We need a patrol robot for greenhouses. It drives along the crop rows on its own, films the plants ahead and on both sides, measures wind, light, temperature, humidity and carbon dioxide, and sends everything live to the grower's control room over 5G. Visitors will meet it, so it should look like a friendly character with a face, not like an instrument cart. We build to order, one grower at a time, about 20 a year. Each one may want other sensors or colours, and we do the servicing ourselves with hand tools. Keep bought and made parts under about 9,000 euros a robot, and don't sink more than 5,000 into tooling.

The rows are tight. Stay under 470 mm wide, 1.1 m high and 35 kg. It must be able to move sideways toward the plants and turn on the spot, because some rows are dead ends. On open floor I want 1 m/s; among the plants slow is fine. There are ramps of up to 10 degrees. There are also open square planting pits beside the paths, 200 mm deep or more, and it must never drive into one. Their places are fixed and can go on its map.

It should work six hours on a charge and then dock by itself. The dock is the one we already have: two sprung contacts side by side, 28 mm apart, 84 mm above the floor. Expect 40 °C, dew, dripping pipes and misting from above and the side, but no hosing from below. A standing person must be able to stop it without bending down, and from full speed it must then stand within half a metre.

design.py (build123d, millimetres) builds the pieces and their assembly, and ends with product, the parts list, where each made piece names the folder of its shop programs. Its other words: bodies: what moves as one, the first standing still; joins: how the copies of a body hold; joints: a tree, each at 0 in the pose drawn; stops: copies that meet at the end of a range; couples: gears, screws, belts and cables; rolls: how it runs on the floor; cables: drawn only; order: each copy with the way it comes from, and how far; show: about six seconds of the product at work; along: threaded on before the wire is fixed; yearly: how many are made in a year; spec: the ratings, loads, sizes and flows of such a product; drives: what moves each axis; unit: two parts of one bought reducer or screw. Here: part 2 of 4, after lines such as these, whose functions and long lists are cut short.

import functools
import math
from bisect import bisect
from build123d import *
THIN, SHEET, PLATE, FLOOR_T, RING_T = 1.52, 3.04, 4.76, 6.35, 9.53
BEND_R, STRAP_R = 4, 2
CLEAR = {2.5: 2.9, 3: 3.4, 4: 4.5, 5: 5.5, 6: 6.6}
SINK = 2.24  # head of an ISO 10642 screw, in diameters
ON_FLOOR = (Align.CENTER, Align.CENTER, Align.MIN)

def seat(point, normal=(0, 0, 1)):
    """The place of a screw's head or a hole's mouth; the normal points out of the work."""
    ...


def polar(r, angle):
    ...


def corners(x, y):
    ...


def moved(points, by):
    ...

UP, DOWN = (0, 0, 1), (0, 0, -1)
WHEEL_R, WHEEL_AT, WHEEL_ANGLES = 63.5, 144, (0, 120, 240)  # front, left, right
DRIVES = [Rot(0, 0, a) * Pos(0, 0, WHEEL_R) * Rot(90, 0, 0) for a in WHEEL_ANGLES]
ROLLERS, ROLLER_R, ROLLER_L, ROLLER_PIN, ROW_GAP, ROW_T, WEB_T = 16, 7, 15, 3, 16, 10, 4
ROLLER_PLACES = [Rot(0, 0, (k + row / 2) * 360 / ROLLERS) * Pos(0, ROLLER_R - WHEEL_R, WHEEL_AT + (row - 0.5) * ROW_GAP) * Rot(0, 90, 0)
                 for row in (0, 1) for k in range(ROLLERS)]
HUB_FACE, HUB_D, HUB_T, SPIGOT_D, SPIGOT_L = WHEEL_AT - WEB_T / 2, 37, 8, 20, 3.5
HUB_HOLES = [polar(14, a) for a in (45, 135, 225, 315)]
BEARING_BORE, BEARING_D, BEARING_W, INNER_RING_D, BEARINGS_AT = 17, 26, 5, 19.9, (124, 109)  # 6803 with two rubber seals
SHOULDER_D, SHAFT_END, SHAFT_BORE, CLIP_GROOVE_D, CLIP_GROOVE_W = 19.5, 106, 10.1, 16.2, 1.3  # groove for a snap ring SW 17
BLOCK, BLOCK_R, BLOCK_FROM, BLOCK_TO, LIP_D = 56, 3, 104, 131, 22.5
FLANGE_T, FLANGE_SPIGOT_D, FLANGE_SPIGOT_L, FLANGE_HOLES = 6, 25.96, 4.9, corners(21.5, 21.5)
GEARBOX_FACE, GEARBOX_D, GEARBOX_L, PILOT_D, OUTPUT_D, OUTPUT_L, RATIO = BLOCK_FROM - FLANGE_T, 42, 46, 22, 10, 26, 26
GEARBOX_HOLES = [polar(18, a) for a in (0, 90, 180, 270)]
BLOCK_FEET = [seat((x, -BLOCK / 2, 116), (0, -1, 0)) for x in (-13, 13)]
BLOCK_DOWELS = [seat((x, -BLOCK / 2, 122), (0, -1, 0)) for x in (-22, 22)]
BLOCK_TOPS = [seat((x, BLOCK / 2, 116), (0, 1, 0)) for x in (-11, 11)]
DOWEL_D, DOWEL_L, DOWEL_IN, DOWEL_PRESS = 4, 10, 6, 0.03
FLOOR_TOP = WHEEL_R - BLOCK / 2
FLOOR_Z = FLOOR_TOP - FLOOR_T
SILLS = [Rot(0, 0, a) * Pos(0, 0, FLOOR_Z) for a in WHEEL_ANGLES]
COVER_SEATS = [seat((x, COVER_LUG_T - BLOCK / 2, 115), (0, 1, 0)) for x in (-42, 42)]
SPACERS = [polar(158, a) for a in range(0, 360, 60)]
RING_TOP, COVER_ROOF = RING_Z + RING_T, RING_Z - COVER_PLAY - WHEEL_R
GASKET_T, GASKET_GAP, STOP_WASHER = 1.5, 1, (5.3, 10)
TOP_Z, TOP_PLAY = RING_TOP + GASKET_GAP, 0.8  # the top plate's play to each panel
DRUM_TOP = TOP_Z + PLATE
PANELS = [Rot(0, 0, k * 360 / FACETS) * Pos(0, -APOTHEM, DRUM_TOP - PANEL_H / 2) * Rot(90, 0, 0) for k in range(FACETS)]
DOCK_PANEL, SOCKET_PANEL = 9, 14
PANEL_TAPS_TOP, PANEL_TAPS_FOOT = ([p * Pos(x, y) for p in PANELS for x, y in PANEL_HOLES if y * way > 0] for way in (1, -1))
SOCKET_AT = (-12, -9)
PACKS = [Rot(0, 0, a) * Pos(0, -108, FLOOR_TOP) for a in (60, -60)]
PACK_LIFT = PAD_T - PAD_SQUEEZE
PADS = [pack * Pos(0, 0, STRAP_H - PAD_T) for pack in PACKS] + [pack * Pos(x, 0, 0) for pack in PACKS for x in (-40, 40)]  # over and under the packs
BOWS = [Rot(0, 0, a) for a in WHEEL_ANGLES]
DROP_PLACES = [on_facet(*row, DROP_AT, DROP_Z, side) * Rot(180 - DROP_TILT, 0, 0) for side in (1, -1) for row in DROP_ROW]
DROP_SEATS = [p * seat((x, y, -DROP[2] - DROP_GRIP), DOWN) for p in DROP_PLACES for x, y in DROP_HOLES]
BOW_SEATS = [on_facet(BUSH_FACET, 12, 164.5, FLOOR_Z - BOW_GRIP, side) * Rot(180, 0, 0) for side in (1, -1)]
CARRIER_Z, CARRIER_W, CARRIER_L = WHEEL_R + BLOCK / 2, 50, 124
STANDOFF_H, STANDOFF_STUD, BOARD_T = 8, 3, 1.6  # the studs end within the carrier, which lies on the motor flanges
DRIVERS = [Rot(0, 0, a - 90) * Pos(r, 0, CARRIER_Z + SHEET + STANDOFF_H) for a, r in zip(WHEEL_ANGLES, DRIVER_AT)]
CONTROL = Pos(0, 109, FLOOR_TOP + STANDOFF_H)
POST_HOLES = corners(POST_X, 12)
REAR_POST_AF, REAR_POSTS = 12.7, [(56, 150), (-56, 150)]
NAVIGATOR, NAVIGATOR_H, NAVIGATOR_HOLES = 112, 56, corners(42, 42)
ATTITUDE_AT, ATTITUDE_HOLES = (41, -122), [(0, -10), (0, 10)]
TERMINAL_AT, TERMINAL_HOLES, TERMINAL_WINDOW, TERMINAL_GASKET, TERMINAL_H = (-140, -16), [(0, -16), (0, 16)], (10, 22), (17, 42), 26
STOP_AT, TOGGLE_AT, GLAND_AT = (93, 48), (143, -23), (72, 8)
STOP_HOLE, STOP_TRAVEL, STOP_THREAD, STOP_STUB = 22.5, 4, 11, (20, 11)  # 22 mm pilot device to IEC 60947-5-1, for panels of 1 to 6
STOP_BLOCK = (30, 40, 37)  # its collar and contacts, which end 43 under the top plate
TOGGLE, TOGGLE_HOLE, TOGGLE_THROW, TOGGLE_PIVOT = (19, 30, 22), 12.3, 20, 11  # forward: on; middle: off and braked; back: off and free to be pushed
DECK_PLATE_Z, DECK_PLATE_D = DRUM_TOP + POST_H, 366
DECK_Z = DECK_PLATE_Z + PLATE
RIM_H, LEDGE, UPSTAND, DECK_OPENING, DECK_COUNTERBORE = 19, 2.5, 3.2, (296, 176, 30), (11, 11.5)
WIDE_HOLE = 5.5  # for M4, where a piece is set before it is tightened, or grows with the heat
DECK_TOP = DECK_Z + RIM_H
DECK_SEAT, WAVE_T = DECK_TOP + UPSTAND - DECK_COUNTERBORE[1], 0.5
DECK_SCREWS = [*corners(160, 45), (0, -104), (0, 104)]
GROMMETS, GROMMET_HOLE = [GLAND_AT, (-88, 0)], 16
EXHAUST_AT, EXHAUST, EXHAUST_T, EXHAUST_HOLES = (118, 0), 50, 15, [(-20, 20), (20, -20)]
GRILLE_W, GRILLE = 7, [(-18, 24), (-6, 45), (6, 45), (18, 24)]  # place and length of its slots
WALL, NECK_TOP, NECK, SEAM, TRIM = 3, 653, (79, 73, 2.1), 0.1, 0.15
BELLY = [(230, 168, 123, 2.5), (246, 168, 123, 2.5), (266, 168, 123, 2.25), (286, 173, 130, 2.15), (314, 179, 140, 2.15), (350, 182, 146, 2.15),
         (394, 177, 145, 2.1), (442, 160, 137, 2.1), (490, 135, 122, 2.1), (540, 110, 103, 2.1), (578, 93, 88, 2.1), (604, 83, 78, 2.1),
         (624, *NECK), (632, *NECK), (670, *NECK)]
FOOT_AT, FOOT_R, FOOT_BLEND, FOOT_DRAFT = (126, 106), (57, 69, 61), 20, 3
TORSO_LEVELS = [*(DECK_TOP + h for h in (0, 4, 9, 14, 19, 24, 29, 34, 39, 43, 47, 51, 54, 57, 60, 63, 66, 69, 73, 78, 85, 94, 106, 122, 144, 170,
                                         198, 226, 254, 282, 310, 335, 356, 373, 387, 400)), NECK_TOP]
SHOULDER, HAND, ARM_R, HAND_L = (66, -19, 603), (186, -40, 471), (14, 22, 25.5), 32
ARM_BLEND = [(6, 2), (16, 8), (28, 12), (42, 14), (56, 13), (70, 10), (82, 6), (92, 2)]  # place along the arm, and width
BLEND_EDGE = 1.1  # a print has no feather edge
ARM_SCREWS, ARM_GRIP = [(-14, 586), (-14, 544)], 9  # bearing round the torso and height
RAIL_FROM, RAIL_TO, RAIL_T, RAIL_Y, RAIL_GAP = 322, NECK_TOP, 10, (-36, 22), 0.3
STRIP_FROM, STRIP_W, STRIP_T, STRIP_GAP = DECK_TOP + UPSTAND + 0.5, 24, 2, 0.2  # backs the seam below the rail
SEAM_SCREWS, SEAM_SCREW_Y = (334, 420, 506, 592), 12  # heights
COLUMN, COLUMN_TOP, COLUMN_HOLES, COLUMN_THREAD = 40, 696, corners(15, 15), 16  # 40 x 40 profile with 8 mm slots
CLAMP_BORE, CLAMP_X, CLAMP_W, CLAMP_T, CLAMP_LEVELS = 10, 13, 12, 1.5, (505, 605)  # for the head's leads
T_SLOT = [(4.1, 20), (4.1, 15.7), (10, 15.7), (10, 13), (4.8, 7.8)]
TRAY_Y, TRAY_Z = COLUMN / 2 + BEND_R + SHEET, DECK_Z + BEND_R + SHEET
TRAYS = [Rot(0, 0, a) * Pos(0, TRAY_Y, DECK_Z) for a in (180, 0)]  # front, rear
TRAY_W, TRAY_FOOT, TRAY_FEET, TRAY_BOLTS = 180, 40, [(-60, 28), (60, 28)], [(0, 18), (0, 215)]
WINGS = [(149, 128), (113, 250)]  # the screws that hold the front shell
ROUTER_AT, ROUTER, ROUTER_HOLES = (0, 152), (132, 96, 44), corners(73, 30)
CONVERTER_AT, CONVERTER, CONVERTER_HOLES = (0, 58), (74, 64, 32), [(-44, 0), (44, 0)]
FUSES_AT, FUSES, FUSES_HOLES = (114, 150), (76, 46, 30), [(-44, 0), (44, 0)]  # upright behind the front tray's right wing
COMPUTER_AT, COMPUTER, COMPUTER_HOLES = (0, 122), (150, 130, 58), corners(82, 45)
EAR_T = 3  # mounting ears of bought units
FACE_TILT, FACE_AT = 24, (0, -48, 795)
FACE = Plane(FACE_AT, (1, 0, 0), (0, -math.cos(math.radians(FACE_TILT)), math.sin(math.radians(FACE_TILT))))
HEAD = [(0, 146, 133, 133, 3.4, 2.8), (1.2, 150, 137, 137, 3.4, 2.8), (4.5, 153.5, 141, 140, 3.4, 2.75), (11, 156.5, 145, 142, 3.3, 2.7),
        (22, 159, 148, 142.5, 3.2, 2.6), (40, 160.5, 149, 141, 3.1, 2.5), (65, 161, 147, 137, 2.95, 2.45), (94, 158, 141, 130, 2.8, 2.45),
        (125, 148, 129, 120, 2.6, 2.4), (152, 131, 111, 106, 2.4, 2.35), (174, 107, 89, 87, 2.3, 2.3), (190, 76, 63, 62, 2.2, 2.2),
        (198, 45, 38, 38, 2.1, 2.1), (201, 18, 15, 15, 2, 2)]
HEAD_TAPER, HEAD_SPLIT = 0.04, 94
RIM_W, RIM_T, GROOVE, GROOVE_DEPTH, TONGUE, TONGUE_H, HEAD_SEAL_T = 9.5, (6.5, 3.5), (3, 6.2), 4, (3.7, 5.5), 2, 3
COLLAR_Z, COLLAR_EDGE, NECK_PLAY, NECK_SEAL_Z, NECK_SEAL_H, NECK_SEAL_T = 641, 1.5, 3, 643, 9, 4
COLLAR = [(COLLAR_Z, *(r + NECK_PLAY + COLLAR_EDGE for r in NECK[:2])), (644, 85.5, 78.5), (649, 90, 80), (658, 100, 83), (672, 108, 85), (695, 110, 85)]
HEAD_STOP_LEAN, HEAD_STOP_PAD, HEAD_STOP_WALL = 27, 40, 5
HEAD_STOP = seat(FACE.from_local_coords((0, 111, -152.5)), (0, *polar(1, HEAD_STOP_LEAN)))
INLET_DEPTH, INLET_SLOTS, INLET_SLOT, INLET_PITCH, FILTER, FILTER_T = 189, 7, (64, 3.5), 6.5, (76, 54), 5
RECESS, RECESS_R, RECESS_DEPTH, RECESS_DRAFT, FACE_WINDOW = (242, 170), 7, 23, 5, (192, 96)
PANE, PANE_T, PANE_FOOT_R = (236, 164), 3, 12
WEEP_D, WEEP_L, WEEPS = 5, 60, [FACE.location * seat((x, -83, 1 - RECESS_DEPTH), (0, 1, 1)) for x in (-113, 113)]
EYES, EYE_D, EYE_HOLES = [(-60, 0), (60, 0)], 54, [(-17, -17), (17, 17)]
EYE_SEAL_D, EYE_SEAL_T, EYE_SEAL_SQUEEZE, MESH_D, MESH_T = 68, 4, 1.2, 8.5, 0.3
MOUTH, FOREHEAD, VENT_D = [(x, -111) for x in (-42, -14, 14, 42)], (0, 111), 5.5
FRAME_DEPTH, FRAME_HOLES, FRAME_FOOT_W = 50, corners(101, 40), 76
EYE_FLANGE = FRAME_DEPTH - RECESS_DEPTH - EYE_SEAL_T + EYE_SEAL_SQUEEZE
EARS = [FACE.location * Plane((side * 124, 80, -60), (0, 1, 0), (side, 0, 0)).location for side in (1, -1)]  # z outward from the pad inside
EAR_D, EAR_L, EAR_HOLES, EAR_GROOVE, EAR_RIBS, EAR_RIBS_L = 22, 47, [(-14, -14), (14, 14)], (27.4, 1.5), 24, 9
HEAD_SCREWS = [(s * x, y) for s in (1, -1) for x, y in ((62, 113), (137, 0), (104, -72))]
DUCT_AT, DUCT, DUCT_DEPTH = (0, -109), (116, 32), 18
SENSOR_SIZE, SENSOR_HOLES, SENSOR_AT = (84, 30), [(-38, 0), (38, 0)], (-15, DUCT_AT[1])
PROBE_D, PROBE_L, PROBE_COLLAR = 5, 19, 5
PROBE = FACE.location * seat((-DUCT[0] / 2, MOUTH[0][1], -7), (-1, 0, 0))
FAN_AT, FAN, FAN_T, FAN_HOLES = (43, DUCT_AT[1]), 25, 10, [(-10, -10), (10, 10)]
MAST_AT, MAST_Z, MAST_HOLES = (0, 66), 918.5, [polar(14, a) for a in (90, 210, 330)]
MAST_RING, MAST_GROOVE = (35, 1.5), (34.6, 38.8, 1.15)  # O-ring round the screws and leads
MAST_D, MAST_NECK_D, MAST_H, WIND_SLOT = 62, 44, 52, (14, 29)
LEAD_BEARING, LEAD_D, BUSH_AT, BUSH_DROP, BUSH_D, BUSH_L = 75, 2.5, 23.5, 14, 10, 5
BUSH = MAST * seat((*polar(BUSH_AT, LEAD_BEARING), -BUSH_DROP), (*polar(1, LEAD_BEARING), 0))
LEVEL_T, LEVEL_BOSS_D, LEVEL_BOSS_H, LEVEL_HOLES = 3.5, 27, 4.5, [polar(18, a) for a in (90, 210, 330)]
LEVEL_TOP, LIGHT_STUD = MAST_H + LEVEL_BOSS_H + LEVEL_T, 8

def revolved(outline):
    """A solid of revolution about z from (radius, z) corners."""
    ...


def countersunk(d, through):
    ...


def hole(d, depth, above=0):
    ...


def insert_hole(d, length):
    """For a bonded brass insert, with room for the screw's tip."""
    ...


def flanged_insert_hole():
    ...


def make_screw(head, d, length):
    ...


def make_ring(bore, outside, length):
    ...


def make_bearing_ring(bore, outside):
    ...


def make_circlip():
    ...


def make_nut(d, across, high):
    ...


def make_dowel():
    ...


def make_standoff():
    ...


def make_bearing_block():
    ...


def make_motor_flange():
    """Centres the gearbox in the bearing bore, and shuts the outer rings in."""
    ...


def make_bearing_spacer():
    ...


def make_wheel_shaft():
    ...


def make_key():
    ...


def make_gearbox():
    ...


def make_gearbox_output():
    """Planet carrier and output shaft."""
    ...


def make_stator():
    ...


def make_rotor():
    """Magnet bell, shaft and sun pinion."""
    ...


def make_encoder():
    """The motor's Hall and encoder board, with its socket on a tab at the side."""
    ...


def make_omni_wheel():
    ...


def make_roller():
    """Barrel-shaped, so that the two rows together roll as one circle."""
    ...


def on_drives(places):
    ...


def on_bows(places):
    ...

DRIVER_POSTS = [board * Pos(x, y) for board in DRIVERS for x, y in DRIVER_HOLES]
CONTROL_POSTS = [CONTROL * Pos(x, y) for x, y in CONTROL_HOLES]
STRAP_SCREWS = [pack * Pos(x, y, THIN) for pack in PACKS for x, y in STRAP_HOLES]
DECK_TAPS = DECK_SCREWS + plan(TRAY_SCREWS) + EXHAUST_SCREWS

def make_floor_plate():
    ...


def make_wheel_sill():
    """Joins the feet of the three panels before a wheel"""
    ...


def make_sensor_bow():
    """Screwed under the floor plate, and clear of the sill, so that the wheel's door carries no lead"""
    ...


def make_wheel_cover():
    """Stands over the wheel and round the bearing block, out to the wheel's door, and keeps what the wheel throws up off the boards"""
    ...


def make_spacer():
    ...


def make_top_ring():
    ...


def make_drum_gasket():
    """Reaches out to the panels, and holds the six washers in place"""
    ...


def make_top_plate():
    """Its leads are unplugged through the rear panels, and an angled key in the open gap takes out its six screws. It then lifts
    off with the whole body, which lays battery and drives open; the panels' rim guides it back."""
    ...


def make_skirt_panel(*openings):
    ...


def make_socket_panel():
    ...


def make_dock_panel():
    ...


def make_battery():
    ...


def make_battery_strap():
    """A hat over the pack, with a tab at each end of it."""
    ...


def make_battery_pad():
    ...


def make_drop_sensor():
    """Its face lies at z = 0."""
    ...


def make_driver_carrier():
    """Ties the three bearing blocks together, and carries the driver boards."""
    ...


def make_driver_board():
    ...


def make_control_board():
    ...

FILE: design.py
def make_navigator():
    with BuildPart() as part:
        with BuildSketch():
            RectangleRounded(NAVIGATOR, NAVIGATOR, 12)
        extrude(amount=NAVIGATOR_H)
        fillet(part.edges().group_by(Axis.Z)[-1], 3)
        with BuildSketch(Plane.YZ.offset(-NAVIGATOR / 2)):
            with Locations((0, 28)), GridLocations(20, 20, 4, 2):
                Rectangle(15, 12)  # sockets
        extrude(amount=2, mode=Mode.SUBTRACT)
        with Locations(*(seat((x, y, 0), DOWN) for x, y in NAVIGATOR_HOLES)):
            add(hole(3, 7), mode=Mode.SUBTRACT)
    return part.part


def make_attitude_sensor():
    with BuildPart() as part:
        Box(24, 30, 24, align=ON_FLOOR)
        fillet(part.edges().filter_by(Axis.Z) + part.edges().group_by(Axis.Z)[-1], 3)
        with Locations(*(seat((x, y, 0), DOWN) for x, y in ATTITUDE_HOLES)):
            add(hole(3, 7), mode=Mode.SUBTRACT)
    return part.part


def make_terminal_block():
    """Closed all round: its flange stands on a rim, round the gasket, and the leads enter its cover through seals."""
    with BuildPart() as part:
        with BuildSketch():
            RectangleRounded(TERMINAL_GASKET[0] + 3, TERMINAL_GASKET[1] + 3, 4)
        extrude(amount=9)
        with BuildSketch():
            RectangleRounded(TERMINAL_GASKET[0] + 0.4, TERMINAL_GASKET[1] + 0.4, 3)
        extrude(amount=GASKET_GAP, mode=Mode.SUBTRACT)
        with BuildSketch(Plane.XY.offset(9)):
            RectangleRounded(16, 26, 4)
        extrude(amount=TERMINAL_H - 9)
        with Locations((0, 0, -8)):
            Box(TERMINAL_WINDOW[0] - 1, TERMINAL_WINDOW[1] - 1, 12, align=ON_FLOOR)
        with Locations(*(seat((x, y, GASKET_GAP), DOWN) for x, y in TERMINAL_HOLES)):
            add(hole(3, 6), mode=Mode.SUBTRACT)
    return part.part


def make_terminal_gasket():
    with BuildPart() as part:
        with BuildSketch():
            RectangleRounded(*TERMINAL_GASKET, 3)
            RectangleRounded(*TERMINAL_WINDOW, 1, mode=Mode.SUBTRACT)
            with Locations(*TERMINAL_HOLES):
                Circle(CLEAR[3] / 2, mode=Mode.SUBTRACT)
        extrude(amount=GASKET_T)
    return part.part


def make_stop_switch():
    """The operator, with its shoulder at z = 0."""
    stub, end = STOP_STUB[0] / 2, -STOP_THREAD - STOP_STUB[1]
    return revolved([(0, end), (stub, end), (stub, -STOP_THREAD), (11, -STOP_THREAD), (11, 0), (13.5, 0), (13.5, 12), (11, 15), (6.05, 15),
                     (6.05, 8 - STOP_TRAVEL), (0, 8 - STOP_TRAVEL)])


def make_contact_block():
    """Its collar clips onto the operator's stub, under z = 0; its screw terminals are at the far end."""
    with BuildPart() as part:
        with BuildSketch():
            RectangleRounded(*STOP_BLOCK[:2], 2)
        extrude(amount=-STOP_BLOCK[2])
        add(hole(*STOP_STUB), mode=Mode.SUBTRACT)
        with Locations(*(seat((x, y, -STOP_BLOCK[2]), DOWN) for x, y in corners(10, 14))):
            add(hole(6, 3), mode=Mode.SUBTRACT)
    return part.part


def make_stop_button():
    return revolved([(0, 8), (6, 8), (6, 20), (15, 20), (15, 27), (12, 31), (6, 33), (0, 33.5)])


def make_toggle_switch():
    """Its shoulder lies under the plate, at z = 0."""
    with BuildPart() as part:
        with Locations((0, 0, -TOGGLE[2])):
            Box(*TOGGLE, align=ON_FLOOR)
        Cylinder(6, TOGGLE_PIVOT + 2, align=ON_FLOOR)
        with Locations((0, 0, TOGGLE_PIVOT)):
            Sphere(4.05, mode=Mode.SUBTRACT)
    return part.part


def make_toggle_lever():
    with BuildPart() as part:
        Sphere(4)
        add(revolved([(0, 0), (1.6, 0), (2.5, 19), (1.6, 21), (0, 21.5)]))
    return part.part


def make_gland():
    with BuildPart() as part:
        add(revolved([(4.2, -8), (8, -8), (8, 0), (7.6, 0), (7.6, 5.5), (10.6, 5.5), (10.6, 19), (10, 20), (7.6, 25), (4.2, 25)]))
        add(make_nut(8.4, 19, 3.5))
    return part.part


def make_grommet():
    r = GROMMET_HOLE / 2
    return revolved([(6, -2), (r, -2), (r + 0.9, -0.5), (r + 0.9, 0), (r, 0), (r, PLATE), (r + 2, PLATE), (r + 2, PLATE + 2), (6, PLATE + 2)])


def deck_plate_blank():
    with BuildSketch() as sketch:
        Circle(DECK_PLATE_D / 2)
        for d, points in ((CLEAR[5], COLUMN_HOLES), (GROMMET_HOLE, GROMMETS)):
            with Locations(*points):
                Circle(d / 2, mode=Mode.SUBTRACT)
        for x, length in GRILLE:
            with Locations((EXHAUST_AT[0] + x, EXHAUST_AT[1])):
                SlotOverall(length, GRILLE_W, rotation=90, mode=Mode.SUBTRACT)
    return sketch.sketch


def make_deck_plate():
    with BuildPart() as part:
        extrude(deck_plate_blank(), PLATE)
        for cutter, points in ((countersunk(4, PLATE), POST_HOLES), (countersunk(5, PLATE), REAR_POSTS), (hole(4, PLATE), DECK_TAPS)):
            with Locations(*((x, y, PLATE) for x, y in points)):
                add(cutter, mode=Mode.SUBTRACT)
    return part.part


def deck_outline(inset):
    front = torso_curve(DECK_TOP, inset).translate((0, 0, -DECK_TOP))
    return Face(Wire([front, front.rotate(Axis.Z, 180)]))


def make_blue_deck():
    """The torso's shells end on its rim, round a low upstand."""
    with BuildPart() as part:
        extrude(deck_outline(-LEDGE), RIM_H, UP)
        extrude(deck_outline(WALL + 0.8).translate((0, 0, RIM_H)), UPSTAND, UP)
        with BuildSketch():
            RectangleRounded(*DECK_OPENING)
            with Locations(*DECK_SCREWS):
                Circle(WIDE_HOLE / 2)
        extrude(amount=RIM_H + UPSTAND, mode=Mode.SUBTRACT)
        with Locations(*((x, y, RIM_H + UPSTAND) for x, y in DECK_SCREWS)):
            add(hole(*DECK_COUNTERBORE), mode=Mode.SUBTRACT)
    return part.part


# ---------------------------------------------------------------- torso
def along(rows, s):
    """The row at s, on a smooth curve through the given rows."""
    k = min(max(bisect([r[0] for r in rows], s) - 1, 0), len(rows) - 2)
    a, b, before, after = rows[k], rows[k + 1], rows[max(k - 1, 0)], rows[min(k + 2, len(rows) - 1)]
    h = b[0] - a[0]
    t = (s - a[0]) / h
    slopes = [((b[i] - before[i]) / (b[0] - before[0]), (after[i] - a[i]) / (after[0] - a[0])) for i in range(len(a))]
    return [a[i] + t * t * (3 - 2 * t) * (b[i] - a[i]) + t * (1 - t) * h * ((1 - t) * p - t * q) for i, (p, q) in enumerate(slopes)][1:]


def beyond_torso(x, y, z):
    """About how far a point lies outside the belly and the feet, which are blended into it.
    Each foot runs back to the seam, so that the shell leaves its tool"""
    a, b, n = along(BELLY, z)
    belly = ((abs(x / a) ** n + abs(y / b) ** n) ** (1 / n) - 1) * b
    foot = (math.hypot((abs(x) - FOOT_AT[0]) / FOOT_R[0], max(abs(y) - FOOT_AT[1], 0) / FOOT_R[1], (z - DECK_TOP) / FOOT_R[2]) - 1) * FOOT_R[0]
    foot -= max(FOOT_AT[1] - abs(y), 0) * math.tan(math.radians(FOOT_DRAFT))
    return min(belly, foot) - max(1 - abs(belly - foot) / FOOT_BLEND, 0) ** 3 * FOOT_BLEND / 6


def torso_point(start, way):
    """Where a line from a point inside leaves the torso."""
    near, far = 0, 260
    while far - near > 0.001:
        r = (near + far) / 2
        near, far = (r, far) if beyond_torso(*(s + r * w for s, w in zip(start, way))) < 0 else (near, r)
    return Vector(start) + Vector(way) * r


def torso_normal(p):
    return Vector(*(beyond_torso(*(p + d)) - beyond_torso(*(p - d)) for d in (Vector(0.1, 0, 0), Vector(0, 0.1, 0), Vector(0, 0, 0.1)))).normalized()


def torso_seat(start, way):
    p = torso_point(start, way)
    return seat(p, torso_normal(p))


@functools.cache
def torso_quarter(z, count=52):
    curve = Edge.make_spline([torso_point((0, 0, z), (*polar(1, -a / 2), 0)) for a in range(181)], [(0, -1, 0), (-1, 0, 0)])
    return [(p, torso_normal(p)) for p in curve.positions([k / count for k in range(count + 1)])]


def torso_curve(z, inset):
    """The front half of the torso's outline at that height, so far under its skin."""
    left = [p - normal * inset for p, normal in torso_quarter(z)]
    if z in (DECK_TOP, NECK_TOP):
        left = [Vector(p.X, p.Y, z) for p in left]
    points = left + [Vector(-p.X, p.Y, p.Z) for p in left[-2::-1]]
    step = (points[1] - points[0]).length
    return Edge.make_spline(points, [(0, -step, 0), (0, step, 0)], parameters=list(range(len(points))), scale=False)


@functools.cache
def torso_body(inset):
    """The solid front half."""
    curves = [torso_curve(z, inset) for z in TORSO_LEVELS[::-1]]
    return Solid.make_loft([Wire([c, Edge.make_line(c @ 1, c @ 0)]) for c in curves])


@functools.cache
def torso_skin():
    pairs = [(torso_curve(z, 0), torso_curve(z, WALL)) for z in TORSO_LEVELS[::-1]]
    return Solid.make_loft([Wire([a, Edge.make_line(a @ 1, b @ 1), b, Edge.make_line(b @ 0, a @ 0)]) for a, b in pairs])


def arm_seats(side):
    return [torso_seat((0, 0, z), (side * polar(1, a)[0], polar(1, a)[1], 0)) for a, z in ARM_SCREWS]


def seam_seats(side):
    return [torso_seat((0, SEAM_SCREW_Y, z), (side, 0, 0)) for z in SEAM_SCREWS]


FRONT_SHELL_HOLES = arm_seats(1) + arm_seats(-1)
REAR_SHELL_HOLES = [Rot(0, 0, 180) * p for p in seam_seats(1) + seam_seats(-1)]


def torso_shell(places, cutter):
    """The body is parted at its sides and under the head"""
    with BuildPart() as part:
        add(torso_skin())
        split(bisect_by=Plane.XZ.offset(TRIM))
        split(bisect_by=Plane.XY.offset(DECK_TOP + TRIM))
        with Locations(*places):
            add(cutter, mode=Mode.SUBTRACT)
    return part.part


def make_front_torso_shell():
    return torso_shell(FRONT_SHELL_HOLES, hole(CLEAR[4], WALL + 2, 2))


def make_rear_torso_shell():
    """From the same tool as the front one"""
    head, bore = SINK * 4 / 2, CLEAR[4] / 2
    return torso_shell(REAR_SHELL_HOLES, revolved([(0, 1), (0, -WALL - 2), (bore, -WALL - 2), (bore, bore - head), (head + 1, 1)]))


def wing_seats(side):
    return [seat((side * x, -COLUMN / 2 - SHEET, TRAY_Z + y), (0, 1, 0)) for x, y in WINGS]


def rail_section(z):
    """A band under the skin, across the seam."""
    points = [torso_point((0, RAIL_Y[0] + (RAIL_Y[1] - RAIL_Y[0]) * k / 6, z), (1, 0, 0)) for k in range(7)]
    a, b = (Edge.make_spline([p - Vector(inset / torso_normal(p).X, 0, 0) for p in points]) for inset in (WALL + RAIL_GAP, WALL + RAIL_T))
    return Wire([a, Edge.make_line(a @ 1, b @ 1), b, Edge.make_line(b @ 0, a @ 0)])


@functools.cache
def make_left_seam_rail():
    """Bonded into the front shell; it backs the arm, and the rear shell and the front tray are screwed to it"""
    with BuildPart() as part:
        add(Solid.make_loft([rail_section(RAIL_FROM + (RAIL_TO - RAIL_FROM) * polar(1, a)[1] ** 2) for a in range(0, 91, 3)]))
        for place in wing_seats(1):
            x, y, z = place.position
            reach = [torso_point((0, RAIL_Y[0], z + h), (1, 0, 0)).X - WALL - RAIL_T / 2 for h in (-9, 9)]
            with BuildSketch(Plane.XZ.offset(-y)):
                Polygon((x - 8, z - 9), (reach[0], z - 9), (reach[1], z + 9), (x - 8, z + 9), align=None)
            extrude(amount=y - RAIL_Y[0] - 1)
        with Locations(*wing_seats(1)):
            add(flanged_insert_hole(), mode=Mode.SUBTRACT)
        with Locations(*seam_seats(1)):
            add(hole(5.1, WALL + RAIL_T + 2), mode=Mode.SUBTRACT)
        with Locations(*(p * Pos(0, 0, -ARM_GRIP) for p in arm_seats(1))):
            add(hole(CLEAR[4], 0, ARM_GRIP), mode=Mode.SUBTRACT)
            add(hole(9, RAIL_T), mode=Mode.SUBTRACT)
    return part.part


def make_right_seam_rail():
    with BuildPart() as part:
        add(make_left_seam_rail().mirror(Plane.YZ))
    return part.part


def under_skin(y, z, inset):
    """The point at y and z that lies so far under the skin of the left side."""
    normal = Vector()
    for _ in range(8):
        p = torso_point((0, y + normal.Y * inset, z + normal.Z * inset), (1, 0, 0))
        normal = torso_normal(p)
    return Vector(p.X - normal.X * inset, y, z)


def strip_section(z):
    a, b = ([under_skin(STRIP_W * k / 4, z, WALL + STRIP_GAP + inset) for k in (-2, -1, 0, 1, 2)] for inset in (0, STRIP_T))
    return Wire([*(Edge.make_spline(half) for half in (a[:3], a[2:], b[:3], b[2:])), Edge.make_line(a[0], b[0]), Edge.make_line(a[-1], b[-1])])


@functools.cache
def make_seam_strip():
    """Bonded into the front shell below the rail; the rear shell laps over it"""
    with BuildPart() as part:
        add(Solid.make_loft([strip_section(STRIP_FROM + (RAIL_FROM - STRIP_GAP - STRIP_FROM) * k / 20) for k in range(21)]))
    return part.part


def blend_section(profile, s, width):
    """Across the arm at s: the hollow fillet between its front and the chest, and its root inside both."""
    way = (Vector(HAND) - Vector(SHOULDER)).normalized()
    middle, out = Vector(SHOULDER) + way * s, way.cross(Vector(0, 1, 0)).normalized()
    ahead, r = way.cross(out), (profile @ ((s + 18) / profile.length)).Y
    skin = lambda u: torso_point(middle + ahead * u - out * 50, out)
    u = next(k / 10 for k in range(300, 0, -1) if (skin(k / 10) - middle).length < r)
    corner, toe = skin(u), skin(u + width * 0.8)
    heel = middle + (corner - middle).normalized().rotate(Axis((0, 0, 0), way), -math.degrees(width / r)) * (r - 0.2)
    lip, root = toe + out * BLEND_EDGE, [toe - out * 2, corner - ahead * 2 - out * 3, (middle + heel * 3) / 4]
    return Wire([Edge.make_bezier(heel, corner + out * BLEND_EDGE, lip), *(Edge.make_line(a, b) for a, b in zip([lip, *root], [*root, heel]))])


@functools.cache
def make_left_arm():
    way = Vector(HAND) - Vector(SHOULDER)
    side_view, wrist = Plane(SHOULDER, way, way.cross(Vector(0, 1, 0))), way.length - 8
    with BuildPart() as part:
        with BuildSketch(side_view):
            with BuildLine():
                Polyline((-18, ARM_R[0]), (-18, 0), (wrist + HAND_L, 0))
                profile = Spline((-18, ARM_R[0]), (wrist / 2, ARM_R[1]), (wrist, ARM_R[2]), tangents=[(1, 0.08), (1, 0)])
                EllipticalCenterArc((wrist, 0), HAND_L, ARM_R[2], start_angle=0, arc_size=90)
            make_face()
            with BuildLine():  # hollow
                Polyline((wrist, ARM_R[2] - WALL), (wrist / 2 + 12, ARM_R[1] - WALL), (wrist / 2 + 12, 0), (wrist + HAND_L - WALL, 0))
                EllipticalCenterArc((wrist, 0), HAND_L - WALL, ARM_R[2] - WALL, start_angle=0, arc_size=90)
            make_face(mode=Mode.SUBTRACT)
        revolve(axis=Axis(SHOULDER, way))
        add(Solid.make_loft([blend_section(profile, *row) for row in ARM_BLEND]))
        with BuildSketch(Plane(Vector(SHOULDER) + way * 0.6, side_view.z_dir.cross(way), -way)):
            with Locations((-11, 8), (-11, -8)):
                Circle(2)  # drains
        extrude(amount=way.length * 0.45, mode=Mode.SUBTRACT)
        add(torso_body(-SEAM), mode=Mode.SUBTRACT)
        with Locations(*(p * Rot(180, 0, 0) for p in arm_seats(1))):
            add(hole(5.1, 9.5, 1), mode=Mode.SUBTRACT)
    return part.part


def make_right_arm():
    with BuildPart() as part:
        add(make_left_arm().mirror(Plane.YZ))
    return part.part


def column_section():
    with BuildSketch() as sketch:
        RectangleRounded(COLUMN, COLUMN, 2)
        with PolarLocations(0, 4):
            Polygon(*((-x, y) for x, y in T_SLOT), *T_SLOT[::-1], align=None, mode=Mode.SUBTRACT)
        Circle(3.4, mode=Mode.SUBTRACT)
        with Locations(*COLUMN_HOLES):
            Circle(2.1, mode=Mode.SUBTRACT)
    return sketch.sketch


COLUMN_L = COLUMN_TOP - DECK_Z
COLUMN_TAPS = [seat((x, y, z), way) for z, way in ((0, DOWN), (COLUMN_L, UP)) for x, y in COLUMN_HOLES]


def make_column():
    with BuildPart() as part:
        extrude(column_section(), COLUMN_L)
        with Locations(*COLUMN_TAPS):
            add(hole(5, COLUMN_THREAD), mode=Mode.SUBTRACT)
    return part.part


def make_slot_nut():
    """z = 0 is the column's face."""
    lip = COLUMN / 2 - T_SLOT[1][1]
    with BuildPart() as part:
        with BuildSketch(Plane.XZ):
            Polygon((-3.9, -1.5), (-3.9, -lip), (-6.7, -lip), (-6.7, -7), (-4, -10), (4, -10), (6.7, -7), (6.7, -lip), (3.9, -lip), (3.9, -1.5), align=None)
        extrude(amount=10, both=True)
        add(hole(5, 10), mode=Mode.SUBTRACT)
    return part.part


def make_twin_clamp():
    """z = 0 is the column's face."""
    r = CLAMP_BORE / 2 + CLAMP_T
    with BuildPart() as part:
        with BuildSketch(Plane.XZ):
            Rectangle(2 * CLAMP_X, 2 * CLAMP_T, align=(Align.CENTER, Align.MIN))
            with Locations((-CLAMP_X, r), (CLAMP_X, r)):
                Circle(r)
                Circle(CLAMP_BORE / 2, mode=Mode.SUBTRACT)
        extrude(amount=CLAMP_W / 2, both=True)
        add(hole(CLEAR[5], 0, r), mode=Mode.SUBTRACT)
    return part.part


def upright(angle):
    """The outer face of a bent sheet's upright; its foot lies on z = 0 and runs toward +y from the bend."""
    s, c = math.sin(math.radians(angle)), math.cos(math.radians(angle))
    outer = BEND_R + SHEET
    return Plane((0, -outer * s, outer * (1 - c)), (1, 0, 0), (0, -s, -c))


def bent_sheet(foot, back, width, angle, taps=()):
    with BuildPart() as part:
        extrude(foot, SHEET)
        with BuildSketch(Plane.XZ):
            with Locations((0, SHEET / 2)):
                Rectangle(width, SHEET)
        revolve(axis=Axis((0, 0, BEND_R + SHEET), (-1, 0, 0)), revolution_arc=angle)
        extrude(upright(angle) * back, -SHEET)
        if taps:
            with Locations(upright(angle)), Locations(*taps):
                add(hole(3, SHEET), mode=Mode.SUBTRACT)
    return part.part


def foot_blank(width, length, holes, d=4):
    with BuildSketch() as sketch:
        Rectangle(width, length, align=(Align.CENTER, Align.MIN))
        fillet(sketch.vertices().group_by(Axis.Y)[-1], 5)
        with Locations(*holes):
            Circle(CLEAR[d] / 2, mode=Mode.SUBTRACT)
    return sketch.sketch


def back_blank(half_outline, holes, windows=()):
    with BuildSketch() as sketch:
        Polygon(*half_outline, *((-x, y) for x, y in half_outline[::-1]), align=None)
        fillet(sketch.vertices().filter_by(lambda v: v.Y > 0), 6)
        for d, points in holes:
            with Locations(*points):
                Circle(d / 2, mode=Mode.SUBTRACT)
        for at, size in windows:
            with Locations(at):
                RectangleRounded(*size, 6, mode=Mode.SUBTRACT)
    return sketch.sketch


FRONT_TRAY_TAPS = moved(ROUTER_HOLES, ROUTER_AT) + moved(CONVERTER_HOLES, CONVERTER_AT) + moved([(y, x) for x, y in FUSES_HOLES], FUSES_AT)
REAR_TRAY_TAPS = moved(COMPUTER_HOLES, COMPUTER_AT)


def front_tray_blanks():
    (x0, y0), (x1, y1) = WINGS
    outline = [(TRAY_W / 2, 0), (TRAY_W / 2, 70), (x0 + 8, y0 - 10), (x0 + 8, y0 + 12), (x1 + 6, y1 + 9)]
    holes = [(CLEAR[5], TRAY_BOLTS), (WIDE_HOLE, [(s * x, y) for s in (1, -1) for x, y in WINGS])]
    windows = [*(((s * x, y), size) for s in (1, -1) for x, y, size in ((68, 26, (28, 24)), (60, 228, (56, 34)))), ((-106, 150), (34, 70))]
    return foot_blank(TRAY_W, TRAY_FOOT, TRAY_FEET), back_blank(outline, holes, windows)


def rear_tray_blanks():
    return foot_blank(TRAY_W, TRAY_FOOT, TRAY_FEET), back_blank([(TRAY_W / 2, 0), (TRAY_W / 2, 180), (24, 228)], [(CLEAR[5], TRAY_BOLTS)], [((s * 58, 30), (44, 28)) for s in (1, -1)])


def make_front_tray():
    return bent_sheet(*front_tray_blanks(), TRAY_W, 90, FRONT_TRAY_TAPS)


def make_rear_tray():
    return bent_sheet(*rear_tray_blanks(), TRAY_W, 90, REAR_TRAY_TAPS)


def on_tray(k, at):
    """A place on the free face of tray k, with y up."""
    return TRAYS[k] * upright(90).location * Pos(*at, -SHEET) * Rot(0, 180, 0)


def eared_unit(size, holes, fins=0):
    with BuildPart() as part:
        Box(*size, align=ON_FLOOR)
        fillet(part.edges().filter_by(Axis.Y).group_by(Axis.Z)[-1], 4)
        with BuildSketch():
            RectangleRounded(2 * abs(holes[0][0]) + 12, 2 * abs(holes[0][1]) + 24, 3)
            with Locations(*holes):
                Circle(CLEAR[3] / 2, mode=Mode.SUBTRACT)
        extrude(amount=EAR_T)
        if fins:
            with Locations((0, 0, size[2])), GridLocations(8, 0, fins, 1):
                Box(5, size[1], 18, mode=Mode.SUBTRACT)
    return part.part


def make_vision_computer():
    return eared_unit(COMPUTER, COMPUTER_HOLES, 17)


def make_converter():
    return eared_unit(CONVERTER, CONVERTER_HOLES, 8)


def make_fuse_block():
    """With the rear torso shell off, its cover lifts and the fuses come out."""
    return eared_unit(FUSES, FUSES_HOLES)


def make_router():
    return eared_unit(ROUTER, ROUTER_HOLES)


def make_antenna():
    return revolved([(0, 0), (5, 0), (5, 25), (3.5, 98), (0, 100)])


# ---------------------------------------------------------------- head
def oval(half, top, bottom, n_top, n_bottom, taper=0, count=40):
    """A full-cornered outline, narrower toward its top by the taper."""
    points = []
    for k in range(count):
        c, s = polar(1, 360 * (k + 0.5) / count + 90)
        high, n = (top, n_top) if s > 0 else (bottom, n_bottom)
        r = (abs(c) ** n + abs(s) ** n) ** (-1 / n)
        points.append(Vector(half * r * c * (1 - taper * r * s * (r * s + 1)), high * r * s))
    return Wire([Edge.make_spline(points, periodic=True, parameters=list(range(count + 1)))])


def head_rim(depth, inset):
    half, top, bottom, *full = along(HEAD, depth)
    return Face(oval(half - inset, top - inset, bottom - inset, *full, HEAD_TAPER))


def rim_band(outer, inner):
    """Round the split between the head's shells, so far under the skin."""
    return FACE.offset(-HEAD_SPLIT) * Face(head_rim(HEAD_SPLIT, outer).wire(), [head_rim(HEAD_SPLIT, inner).wire()])


def neck_ring(z, inset, half=NECK[0], deep=NECK[1]):
    return Plane.XY.offset(z) * oval(half - inset, deep - inset, deep - inset, NECK[2], NECK[2])


def round_the_neck(play, top):
    return Solid.extrude(Face(neck_ring(COLLAR_Z - 20, -play)), (0, 0, top - COLLAR_Z + 20))


def head_body(inset):
    """The head with its collar, so far under its skin."""
    sections = []
    for k, (depth, *sizes, n_top, n_bottom) in enumerate(HEAD):
        before, after = HEAD[max(k - 1, 0)], HEAD[min(k + 1, len(HEAD) - 1)]
        slope = math.atan2(after[1] - before[1], after[0] - before[0]) if k else math.pi / 2
        sections.append(FACE.offset(-depth - inset * math.sin(slope)) * oval(*(v - inset * math.cos(slope) for v in sizes), n_top, n_bottom, HEAD_TAPER))
    collar = [neck_ring(z + inset, inset * 2.2, half, deep) for z, half, deep in COLLAR]
    return Solid.make_loft(sections) + Solid.make_loft(collar)


MAST_SEATS = [seat((x, y, MAST_Z - 5), DOWN) for x, y in moved(MAST_HOLES, MAST_AT)]
EAR_SEATS = [ear * seat((x, y, 0), DOWN) for ear in EARS for x, y in EAR_HOLES]
DUCT_SEATS = [FACE.location * seat((x, y, -DUCT_DEPTH), DOWN) for x, y in moved(SENSOR_HOLES, SENSOR_AT) + moved(FAN_HOLES, FAN_AT)]
FRAME_SEATS = [FACE.location * seat((x, y, -FRAME_DEPTH), DOWN) for x, y in FRAME_HOLES]
SPLIT_SEATS = [FACE.location * seat((x, y, -HEAD_SPLIT), DOWN) for x, y in HEAD_SCREWS]

@functools.cache
def head_room():
    """The hollow of the head, less the pads, bosses and lugs that grow from its wall"""
    with BuildPart() as part:
        add(head_body(WALL))
        with BuildSketch(FACE.offset(1)):
            RectangleRounded(RECESS[0] + 2 * WALL, RECESS[1] + 2 * WALL, RECESS_R + WALL)
        extrude(amount=-RECESS_DEPTH - WALL - 1, mode=Mode.SUBTRACT)
        with BuildSketch(FACE.offset(1)):
            with Locations(*FRAME_HOLES):
                Circle(6)
        extrude(amount=-FRAME_DEPTH - 1, mode=Mode.SUBTRACT)
        with BuildSketch(FACE.offset(1)):
            with Locations(DUCT_AT):
                RectangleRounded(*DUCT, 3)
            with Locations(FOREHEAD):
                Circle(6)
        extrude(amount=-DUCT_DEPTH - 1, mode=Mode.SUBTRACT)
        with Locations(*WEEPS):
            add(hole(WEEP_D + 2 * WALL, WEEP_L, WEEP_D), mode=Mode.SUBTRACT)
        with Locations(*EARS):
            with Locations((-2, 0)):
                Box(42, 38, 40, align=ON_FLOOR, mode=Mode.SUBTRACT)
        with Locations((*MAST_AT, MAST_Z - 39)):
            Cylinder(MAST_NECK_D / 2 + 1, 45, align=ON_FLOOR, mode=Mode.SUBTRACT)
        with BuildSketch(FACE.offset(-HEAD_SPLIT + 9)):
            for x, y in HEAD_SCREWS:
                with Locations(Pos(x, y) * Rot(0, 0, math.degrees(math.atan2(y, x))) * Pos(16, 0)):
                    SlotCenterToCenter(32, 12)
        extrude(amount=-8.9, mode=Mode.SUBTRACT)
        with BuildSketch(FACE.offset(-HEAD_SPLIT + 2)):
            with Locations(*HEAD_SCREWS):
                Circle(5.5)
        extrude(amount=-100, mode=Mode.SUBTRACT)
        extrude(rim_band(-40, RIM_W).translate(FACE.z_dir * RIM_T[0]), sum(RIM_T), -FACE.z_dir, mode=Mode.SUBTRACT)
        add(round_the_neck(NECK_PLAY + WALL, NECK_TOP), mode=Mode.SUBTRACT)
        with Locations(HEAD_STOP * Pos(0, 0, -HEAD_STOP_WALL)):
            Cylinder(HEAD_STOP_PAD / 2, 2 * HEAD_STOP_WALL, align=ON_FLOOR, mode=Mode.SUBTRACT)
        with BuildSketch(FACE.offset(-INLET_DEPTH)):
            RectangleRounded(*FILTER, 6)
        extrude(amount=-20, mode=Mode.SUBTRACT)
    return part.part


@functools.cache
def head_shell():
    with BuildPart() as part:
        add(head_body(0))
        with Locations((*MAST_AT, MAST_Z - 35)):
            Cylinder(MAST_NECK_D / 2, 35, align=ON_FLOOR)
        add(head_room(), mode=Mode.SUBTRACT)
        add(round_the_neck(NECK_PLAY, NECK_TOP + 9), mode=Mode.SUBTRACT)
    return part.part


def rim_strip(band, start, height, short):
    """Stands forward from the split, and ends so far short of the collar's bore."""
    with BuildPart() as part:
        extrude(rim_band(*band).translate(FACE.z_dir * start), height, FACE.z_dir)
        add(round_the_neck(NECK_PLAY + short, NECK_TOP + 20), mode=Mode.SUBTRACT)
    return part.part


def make_front_head_shell():
    with BuildPart() as part:
        add(head_shell())
        split(bisect_by=FACE.offset(-HEAD_SPLIT), keep=Keep.TOP)
        extrude(rim_band(*GROOVE), GROOVE_DEPTH, FACE.z_dir, mode=Mode.SUBTRACT)
        with BuildSketch(FACE):
            RectangleRounded(*RECESS, RECESS_R)
        extrude(amount=-RECESS_DEPTH, taper=RECESS_DRAFT, mode=Mode.SUBTRACT)
        with BuildSketch(FACE):
            RectangleRounded(*FACE_WINDOW, 20)
        extrude(amount=-RECESS_DEPTH - WALL, mode=Mode.SUBTRACT)
        with Locations(*WEEPS):
            add(hole(WEEP_D, WEEP_L, WEEP_D), mode=Mode.SUBTRACT)
        with Locations(FACE), Locations(*MOUTH, FOREHEAD):
            add(revolved([(0, 0), (0, -WALL), (VENT_D / 2, -WALL), (VENT_D / 2, -1.5), (VENT_D / 2 + 1.5, 0)]), mode=Mode.SUBTRACT)
        with Locations(FACE.offset(-WALL)), Locations(FOREHEAD):
            add(hole(6.1, DUCT_DEPTH), mode=Mode.SUBTRACT)
        # The duct keeps the air that the sensors read apart from the warm air in the head
        with BuildSketch(FACE.offset(-WALL)):
            with Locations(DUCT_AT):
                RectangleRounded(DUCT[0] - 6, DUCT[1] - 6, 2)
        extrude(amount=WALL + 8 - DUCT_DEPTH, mode=Mode.SUBTRACT)
        with BuildSketch(FACE.offset(-WALL)):
            with Locations(SENSOR_AT):
                RectangleRounded(SENSOR_SIZE[0] - 17, DUCT[1] - 6, 2)
            with Locations(FAN_AT):
                Circle(FAN / 2 - 2)
        extrude(amount=-DUCT_DEPTH, mode=Mode.SUBTRACT)
        with Locations(*EARS):
            add(hole(EAR_D + 0.5, 0, EAR_L), mode=Mode.SUBTRACT)
            add(hole(EAR_GROOVE[0], 0, EAR_GROOVE[1]), mode=Mode.SUBTRACT)
        with Locations((*MAST_AT, MAST_Z)):
            add(hole(14, 6), mode=Mode.SUBTRACT)
            with Locations((0, 0, -MAST_GROOVE[2])):
                add(make_ring(*MAST_GROOVE), mode=Mode.SUBTRACT)
        with Locations((*MAST_AT, MAST_Z - 5)):
            add(hole(MAST_NECK_D - 6, 35), mode=Mode.SUBTRACT)
        with Locations(*MAST_SEATS):
            add(hole(CLEAR[4], 5), mode=Mode.SUBTRACT)
        with Locations(BUSH):
            add(hole(BUSH_D + 5, BUSH_L - 1))
            add(hole(BUSH_D, BUSH_L + 2), mode=Mode.SUBTRACT)
        with Locations(PROBE):
            add(hole(PROBE_D + 0.1, WALL + 1), mode=Mode.SUBTRACT)
        for places, cutter in ((FRAME_SEATS, flanged_insert_hole()), (SPLIT_SEATS, insert_hole(3, 6)), (EAR_SEATS + DUCT_SEATS, insert_hole(2.5, 5))):
            with Locations(*places):
                add(cutter, mode=Mode.SUBTRACT)
    return part.part


def make_rear_head_shell():
    """Six screws from behind draw it onto the front shell"""
    with BuildPart() as part:
        add(head_shell())
        split(bisect_by=FACE.offset(-HEAD_SPLIT), keep=Keep.BOTTOM)
        add(rim_strip(TONGUE, 0, TONGUE_H, 2))
        with Locations(HEAD_STOP):
            add(hole(HEAD_STOP_PAD - 2, HEAD_STOP_WALL - 1))
            add(hole(STOP_HOLE, HEAD_STOP_WALL + 1), mode=Mode.SUBTRACT)
        with BuildSketch(FACE.offset(-INLET_DEPTH)):
            with GridLocations(0, INLET_PITCH, 1, INLET_SLOTS):
                SlotOverall(*INLET_SLOT)
        extrude(amount=-20, mode=Mode.SUBTRACT)
        with Locations(*SPLIT_SEATS):
            add(revolved([(0, 0), (CLEAR[3] / 2, 0), (CLEAR[3] / 2, 4), (3.4, 4), (3.4, 110), (0, 110)]), mode=Mode.SUBTRACT)
    return part.part


def make_head_seal():
    return rim_strip((GROOVE[0] + 0.1, GROOVE[1] - 0.1), GROOVE_DEPTH - HEAD_SEAL_T, HEAD_SEAL_T, 2)


def make_neck_seal():
    """One for each torso shell."""
    with BuildPart() as part:
        extrude(Face(neck_ring(NECK_SEAL_Z, -NECK_SEAL_T), [neck_ring(NECK_SEAL_Z, 0)]), NECK_SEAL_H, UP)
        split(bisect_by=Plane.XZ)
    return part.part


def make_air_filter():
    with BuildPart() as part:
        with BuildSketch():
            RectangleRounded(*FILTER, 6)
        extrude(amount=FILTER_T)
    return part.part


def make_face_panel():
    with BuildPart() as part:
        with BuildSketch() as sketch:
            Rectangle(*PANE)
            fillet(sketch.vertices().group_by(Axis.Y)[-1], RECESS_R)
            fillet(sketch.vertices().group_by(Axis.Y)[0], PANE_FOOT_R)
            with Locations(*EYES):
                Circle(EYE_D / 2 + 0.6, mode=Mode.SUBTRACT)
        extrude(amount=PANE_T)
    return part.part


# The head frame stands on the column, and its upright lies FRAME_DEPTH behind the face.
FRAME_ANGLE = 90 + FACE_TILT
FRAME_RISE = (FACE.offset(-FRAME_DEPTH).origin.Z - COLUMN_TOP - upright(FRAME_ANGLE).origin.Z) / FACE.y_dir.Z
FRAME_Y = (FACE.offset(-FRAME_DEPTH).origin - FACE.y_dir * FRAME_RISE).Y - upright(FRAME_ANGLE).origin.Y
EYE_SCREWS = [point for eye in EYES for point in moved(EYE_HOLES, eye)]


def head_frame_blanks():
    (x, y), up = FRAME_HOLES[0], (0, FRAME_RISE)
    outline = [(FRAME_FOOT_W / 2, 0), (FRAME_FOOT_W / 2, 12), (x + 7, FRAME_RISE - y - 9), (x + 7, FRAME_RISE + y + 9), (24, FRAME_RISE + y + 42)]
    holes = [(WIDE_HOLE, moved(FRAME_HOLES, up)), (CLEAR[3], moved(EYE_SCREWS, up)), (14, moved(EYES, up))]
    foot = foot_blank(FRAME_FOOT_W, COLUMN / 2 + 4 - FRAME_Y, moved(COLUMN_HOLES, (0, -FRAME_Y)), 5)
    return foot, back_blank(outline, holes, [((0, FRAME_RISE + 6), (48, 116))])


def make_head_frame():
    return bent_sheet(*head_frame_blanks(), FRAME_FOOT_W, FRAME_ANGLE)


def make_eye_camera():
    """Camera with a wide lens in a smoked dome; its back lies on the head frame."""
    r, rim = EYE_D / 2, FRAME_DEPTH - RECESS_DEPTH + PANE_T + 2.5
    with BuildPart() as part:
        with BuildSketch(Plane.XZ):
            with BuildLine():
                Polyline((0, 10), (r, 10), (r, EYE_FLANGE - 2), (EYE_SEAL_D / 2, EYE_FLANGE - 2), (EYE_SEAL_D / 2, EYE_FLANGE), (r, EYE_FLANGE), (r, rim - 1), (r - 1, rim), (r - 2.5, rim))
                ThreePointArc((r - 2.5, rim), (20.5, rim + 5), (15, rim + 9.5))
                Line((15, rim + 9.5), (14, rim + 9))
                ThreePointArc((14, rim + 9), (10.5, rim + 11), (6.5, rim + 12.3))
                Polyline((6.5, rim + 12.3), (6, rim + 11.3), (4.5, rim + 11.3))
                ThreePointArc((4.5, rim + 11.3), (2.4, rim + 12.4), (0, rim + 12.8))
                Line((0, rim + 12.8), (0, 10))
            make_face()
        revolve(axis=Axis.Z)
        with BuildSketch():
            RectangleRounded(42, 42, 3)
        extrude(amount=10)
        with Locations(*(seat((x, y, 0), DOWN) for x, y in EYE_HOLES)):
            add(hole(3, 7), mode=Mode.SUBTRACT)
    return part.part


def make_eye_seal():
    """Between the camera's flange and the face panel"""
    return make_ring(EYE_D + 0.4, EYE_SEAL_D, EYE_SEAL_T)


def make_ear_camera():
    r = EAR_D / 2
    with BuildPart() as part:
        add(revolved([(0, 0), (r, 0), (r, EAR_L - 10), (r - 1, EAR_L - 10), (r - 1, EAR_L - 7), (r, EAR_L - 6), (r, EAR_L - 1), (r - 1, EAR_L),
                      (r - 2, EAR_L), (r - 3, EAR_L - 2), (0, EAR_L - 1)]))
        with BuildSketch(Plane.XY.offset(EAR_L - 10)):
            with PolarLocations(r, EAR_RIBS):
                Rectangle(1, 1.2)
        extrude(amount=-EAR_RIBS_L, mode=Mode.SUBTRACT)
        with BuildSketch():
            RectangleRounded(34, 34, 3)
            with Locations(*EAR_HOLES):
                Circle(CLEAR[2.5] / 2, mode=Mode.SUBTRACT)
        extrude(amount=-THIN)
        with Locations((0, 0, -9)):
            Box(20, 20, 9, align=ON_FLOOR)
    return part.part


def make_microphone():
    return revolved([(0, -5), (3, -5), (3, 0), (0, 0)])


def make_climate_probe():
    """Its collar stops on the duct's end wall, at z = 0."""
    r = PROBE_D / 2
    return revolved([(0, -PROBE_L), (r - 0.5, -PROBE_L), (r, 0.5 - PROBE_L), (r, 0), (r + 0.7, 0), (r + 0.7, PROBE_COLLAR), (0, PROBE_COLLAR)])


def make_fan(size, thick, holes, screw):
    hub = size / 4
    with BuildPart() as part:
        with BuildSketch():
            RectangleRounded(size, size, 2)
            Circle(size / 2 - 1, mode=Mode.SUBTRACT)
            Circle(hub)
            with PolarLocations(1.4 * hub, 5):
                Rectangle(1.3 * hub, hub / 2, rotation=25)
            with Locations(*holes):
                Circle(CLEAR[screw] / 2, mode=Mode.SUBTRACT)
        extrude(amount=thick)
    return part.part


def make_wind_sensor():
    """Ultrasonic: the wind blows through the slot between its two bodies."""
    r = MAST_D / 2
    with BuildPart() as part:
        add(revolved([(0, 0), (MAST_NECK_D / 2, 0), (MAST_NECK_D / 2, 4), (r - 2, 5), (r, 7), (r, WIND_SLOT[0]), (0, WIND_SLOT[0])]))
        with Locations((0, 0, WIND_SLOT[1])):
            Cylinder(r, MAST_H - WIND_SLOT[1], align=ON_FLOOR)
        fillet(part.edges().sort_by(Axis.Z)[-1], 4)
        with Locations((0, 0, WIND_SLOT[0])), PolarLocations(r - 4, 4, 35):
            Cylinder(1.2, WIND_SLOT[1] - WIND_SLOT[0], align=ON_FLOOR)
        with Locations(*(seat((x, y, 0), DOWN) for x, y in MAST_HOLES)):
            add(hole(4, 8), mode=Mode.SUBTRACT)
        with Locations(*((x, y, MAST_H) for x, y in LEVEL_HOLES)):
            add(hole(3, 7), mode=Mode.SUBTRACT)
    return part.part


def make_lead_bush():
    """Slit, so that it goes round the lead behind its plug."""
    r = BUSH_D / 2
    return revolved([(LEAD_D / 2, -BUSH_L), (r - 0.5, -BUSH_L), (r + 0.2, 1 - BUSH_L), (r + 0.2, 0), (r + 1.5, 0), (r + 1.5, 1.5), (LEAD_D / 2, 1.5)])


def make_level_plate():
    top = LEVEL_BOSS_H + LEVEL_T
    with BuildPart() as part:
        add(revolved([(4, 0), (LEVEL_BOSS_D / 2, 0), (LEVEL_BOSS_D / 2, LEVEL_BOSS_H), (MAST_D / 2, LEVEL_BOSS_H), (MAST_D / 2, top - 0.5), (MAST_D / 2 - 0.5, top), (4, top)]))
        with Locations(*((x, y, top) for x, y in LEVEL_HOLES)):
            add(hole(CLEAR[3], top), mode=Mode.SUBTRACT)
    return part.part


def make_light_sensor():
    return revolved([(0, -LIGHT_STUD), (4, -LIGHT_STUD), (4, 0), (9, 0), (9, 19), (8, 20), (4, 20), (4, 21.5), (0, 21.5)])


def make_bubble_level():
    return revolved([(0, 0), (7.5, 0), (7.5, 2.5), (5, 2.5), (5, 8), (4, 9), (0, 9)])


# ---------------------------------------------------------------- assembly
def at(points, z, way=UP):
    return [seat((x, y, z), way) for x, y in points]


def put(piece, places):
    return [place * piece for place in places]


ROUTER_PLACE, CONVERTER_PLACE, COMPUTER_PLACE = on_tray(0, ROUTER_AT), on_tray(0, CONVERTER_AT), on_tray(1, COMPUTER_AT)
FUSES_PLACE = TRAYS[0] * upright(90).location * Pos(*FUSES_AT) * Rot(0, 0, 90)
EARED_UNITS = [(ROUTER_PLACE, ROUTER_HOLES), (CONVERTER_PLACE, CONVERTER_HOLES), (COMPUTER_PLACE, COMPUTER_HOLES), (FUSES_PLACE, FUSES_HOLES)]
BOLT_PLACES = [on_tray(k, point) for k in (0, 1) for point in TRAY_BOLTS]
CLAMP_PLACES = [Plane((0, COLUMN / 2, z), (-1, 0, 0), (0, 1, 0)).location for z in CLAMP_LEVELS]
DOCK, SOCKET = PANELS[DOCK_PANEL] * Pos(0, 0, THIN), PANELS[SOCKET_PANEL] * Pos(*SOCKET_AT, THIN)
ARM_SEATS, SEAM_SEATS, WING_SEATS = FRONT_SHELL_HOLES, seam_seats(1) + seam_seats(-1), wing_seats(1) + wing_seats(-1)
PIVOT = (*TOGGLE_AT, TOP_Z + TOGGLE_PIVOT)
STOPS = {"low stop button": Pos(*STOP_AT, DRUM_TOP) * Rot(0, 0, WHEEL_ANGLES[1] - 90), "head stop button": HEAD_STOP}
STOP_BLOCKS = [p * Pos(0, 0, -STOP_THREAD) for p in STOPS.values()]
PANEL_TAPS, HALVES = PANEL_TAPS_TOP + PANEL_TAPS_FOOT, [Location(), Rot(0, 0, 180)]

if __name__ == "__main__":
    cap, button, sunk = (functools.partial(make_screw, head) for head in ("cap", "button", "sunk"))
    assembly = Compound(children=[
        Location() * make_front_torso_shell(),  # Front torso shell-1
        Location() * make_floor_plate(),  # Floor plate-1
        *put(make_bearing_block(), DRIVES),  # Bearing block
        *put(make_bearing_ring(INNER_RING_D + 0.4, BEARING_D), on_drives([Pos(0, 0, z) for z in BEARINGS_AT])),  # Bearing outer ring
        *put(make_bearing_ring(BEARING_BORE, INNER_RING_D), on_drives([Pos(0, 0, z) for z in BEARINGS_AT])),  # Bearing inner ring
        *put(make_bearing_spacer(), on_drives([Pos(0, 0, BEARINGS_AT[1] + BEARING_W)])),  # Bearing spacer
        *put(make_wheel_shaft(), DRIVES),  # Wheel shaft
        *put(make_circlip(), on_drives([Pos(0, 0, BEARINGS_AT[1] - CLIP_GROOVE_W + 0.05)])),  # Circlip
        *put(make_motor_flange(), DRIVES),  # Motor flange
        *put(make_gearbox(), DRIVES),  # Gearbox
        *put(make_gearbox_output(), DRIVES),  # Gearbox output
        *put(make_key(), DRIVES),  # Key
        *put(make_stator(), DRIVES),  # Motor stator
        *put(make_rotor(), DRIVES),  # Motor rotor
        *put(make_encoder(), DRIVES),  # Motor encoder
        *put(sunk(3, 12), on_drives(at(GEARBOX_HOLES, BLOCK_FROM))),  # Gearbox screw, thread lock
        *put(cap(4, 12), on_drives(at(FLANGE_HOLES, GEARBOX_FACE, DOWN))),  # Flange screw, thread lock
        *put(make_omni_wheel(), DRIVES),  # Omni wheel
        *put(make_roller(), on_drives(ROLLER_PLACES)),  # Roller
        *put(cap(4, 12), on_drives(at(HUB_HOLES, HUB_FACE + WEB_T))),  # Wheel screw, thread lock
        *put(make_dowel(), on_drives([p * Pos(0, 0, -DOWEL_IN) for p in BLOCK_DOWELS])),  # Dowel
        *put(cap(6, 16), on_drives([p * Pos(0, 0, FLOOR_T) for p in BLOCK_FEET])),  # Block screw, thread lock
        *put(make_wheel_cover(), DRIVES),  # Wheel cover
        *put(make_ring(4.3, 9, WAVE_T), on_drives(COVER_SEATS)),  # Cover washer
        *put(button(4, 10), on_drives([p * Pos(0, 0, WAVE_T) for p in COVER_SEATS])),  # Cover screw
        Pos(0, 0, CARRIER_Z) * make_driver_carrier(),  # Driver carrier-1
        *put(button(4, 10), on_drives([p * Pos(0, 0, SHEET) for p in BLOCK_TOPS])),  # Carrier screw, thread lock
        *put(make_standoff(), [p * Pos(0, 0, -STANDOFF_H) for p in DRIVER_POSTS + CONTROL_POSTS]),  # Standoff
        *put(make_driver_board(), DRIVERS),  # Driver board
        CONTROL * make_control_board(),  # Control board-1
        *put(cap(3, 6), [p * Pos(0, 0, BOARD_T) for p in DRIVER_POSTS + CONTROL_POSTS]),  # Board screw
        *put(make_battery(), [p * Pos(0, 0, PACK_LIFT) for p in PACKS]),  # Battery
        *put(make_battery_pad(), PADS),  # Battery pad
        *put(make_battery_strap(), PACKS),  # Battery strap
        *put(cap(4, 8), STRAP_SCREWS),  # Strap screw
        *put(make_spacer(), at(SPACERS, FLOOR_TOP)),  # Spacer
        *put(cap(5, 16), at(SPACERS, FLOOR_Z, DOWN)),  # Spacer screw, thread lock
        *put(make_sensor_bow(), BOWS),  # Sensor bow
        *put(make_drop_sensor(), on_bows(DROP_PLACES)),  # Drop sensor
        *put(button(2.5, 6), on_bows(DROP_SEATS)),  # Drop screw
        *put(make_ring(4.3, 9, WAVE_T), on_bows(BOW_SEATS)),  # Bow washer
        *put(button(4, 10), on_bows([p * Pos(0, 0, WAVE_T) for p in BOW_SEATS])),  # Bow screw
        Location() * make_top_ring(),  # Top ring-1
        Pos(0, 0, RING_TOP) * make_drum_gasket(),  # Drum gasket-1
        *put(make_ring(*STOP_WASHER, GASKET_GAP), at(SPACERS, RING_TOP)),  # Gasket washer
        Location() * make_top_plate(),  # Top plate-1
        *put(sunk(5, 25), at(SPACERS, DRUM_TOP)),  # Top plate screw
        *put(make_wheel_sill(), SILLS),  # Wheel sill
        *put(make_skirt_panel(), [p for k, p in enumerate(PANELS) if k not in (DOCK_PANEL, SOCKET_PANEL)]),  # Skirt panel
        PANELS[DOCK_PANEL] * make_dock_panel(),  # Dock panel-1
        PANELS[SOCKET_PANEL] * make_socket_panel(),  # Socket panel-1
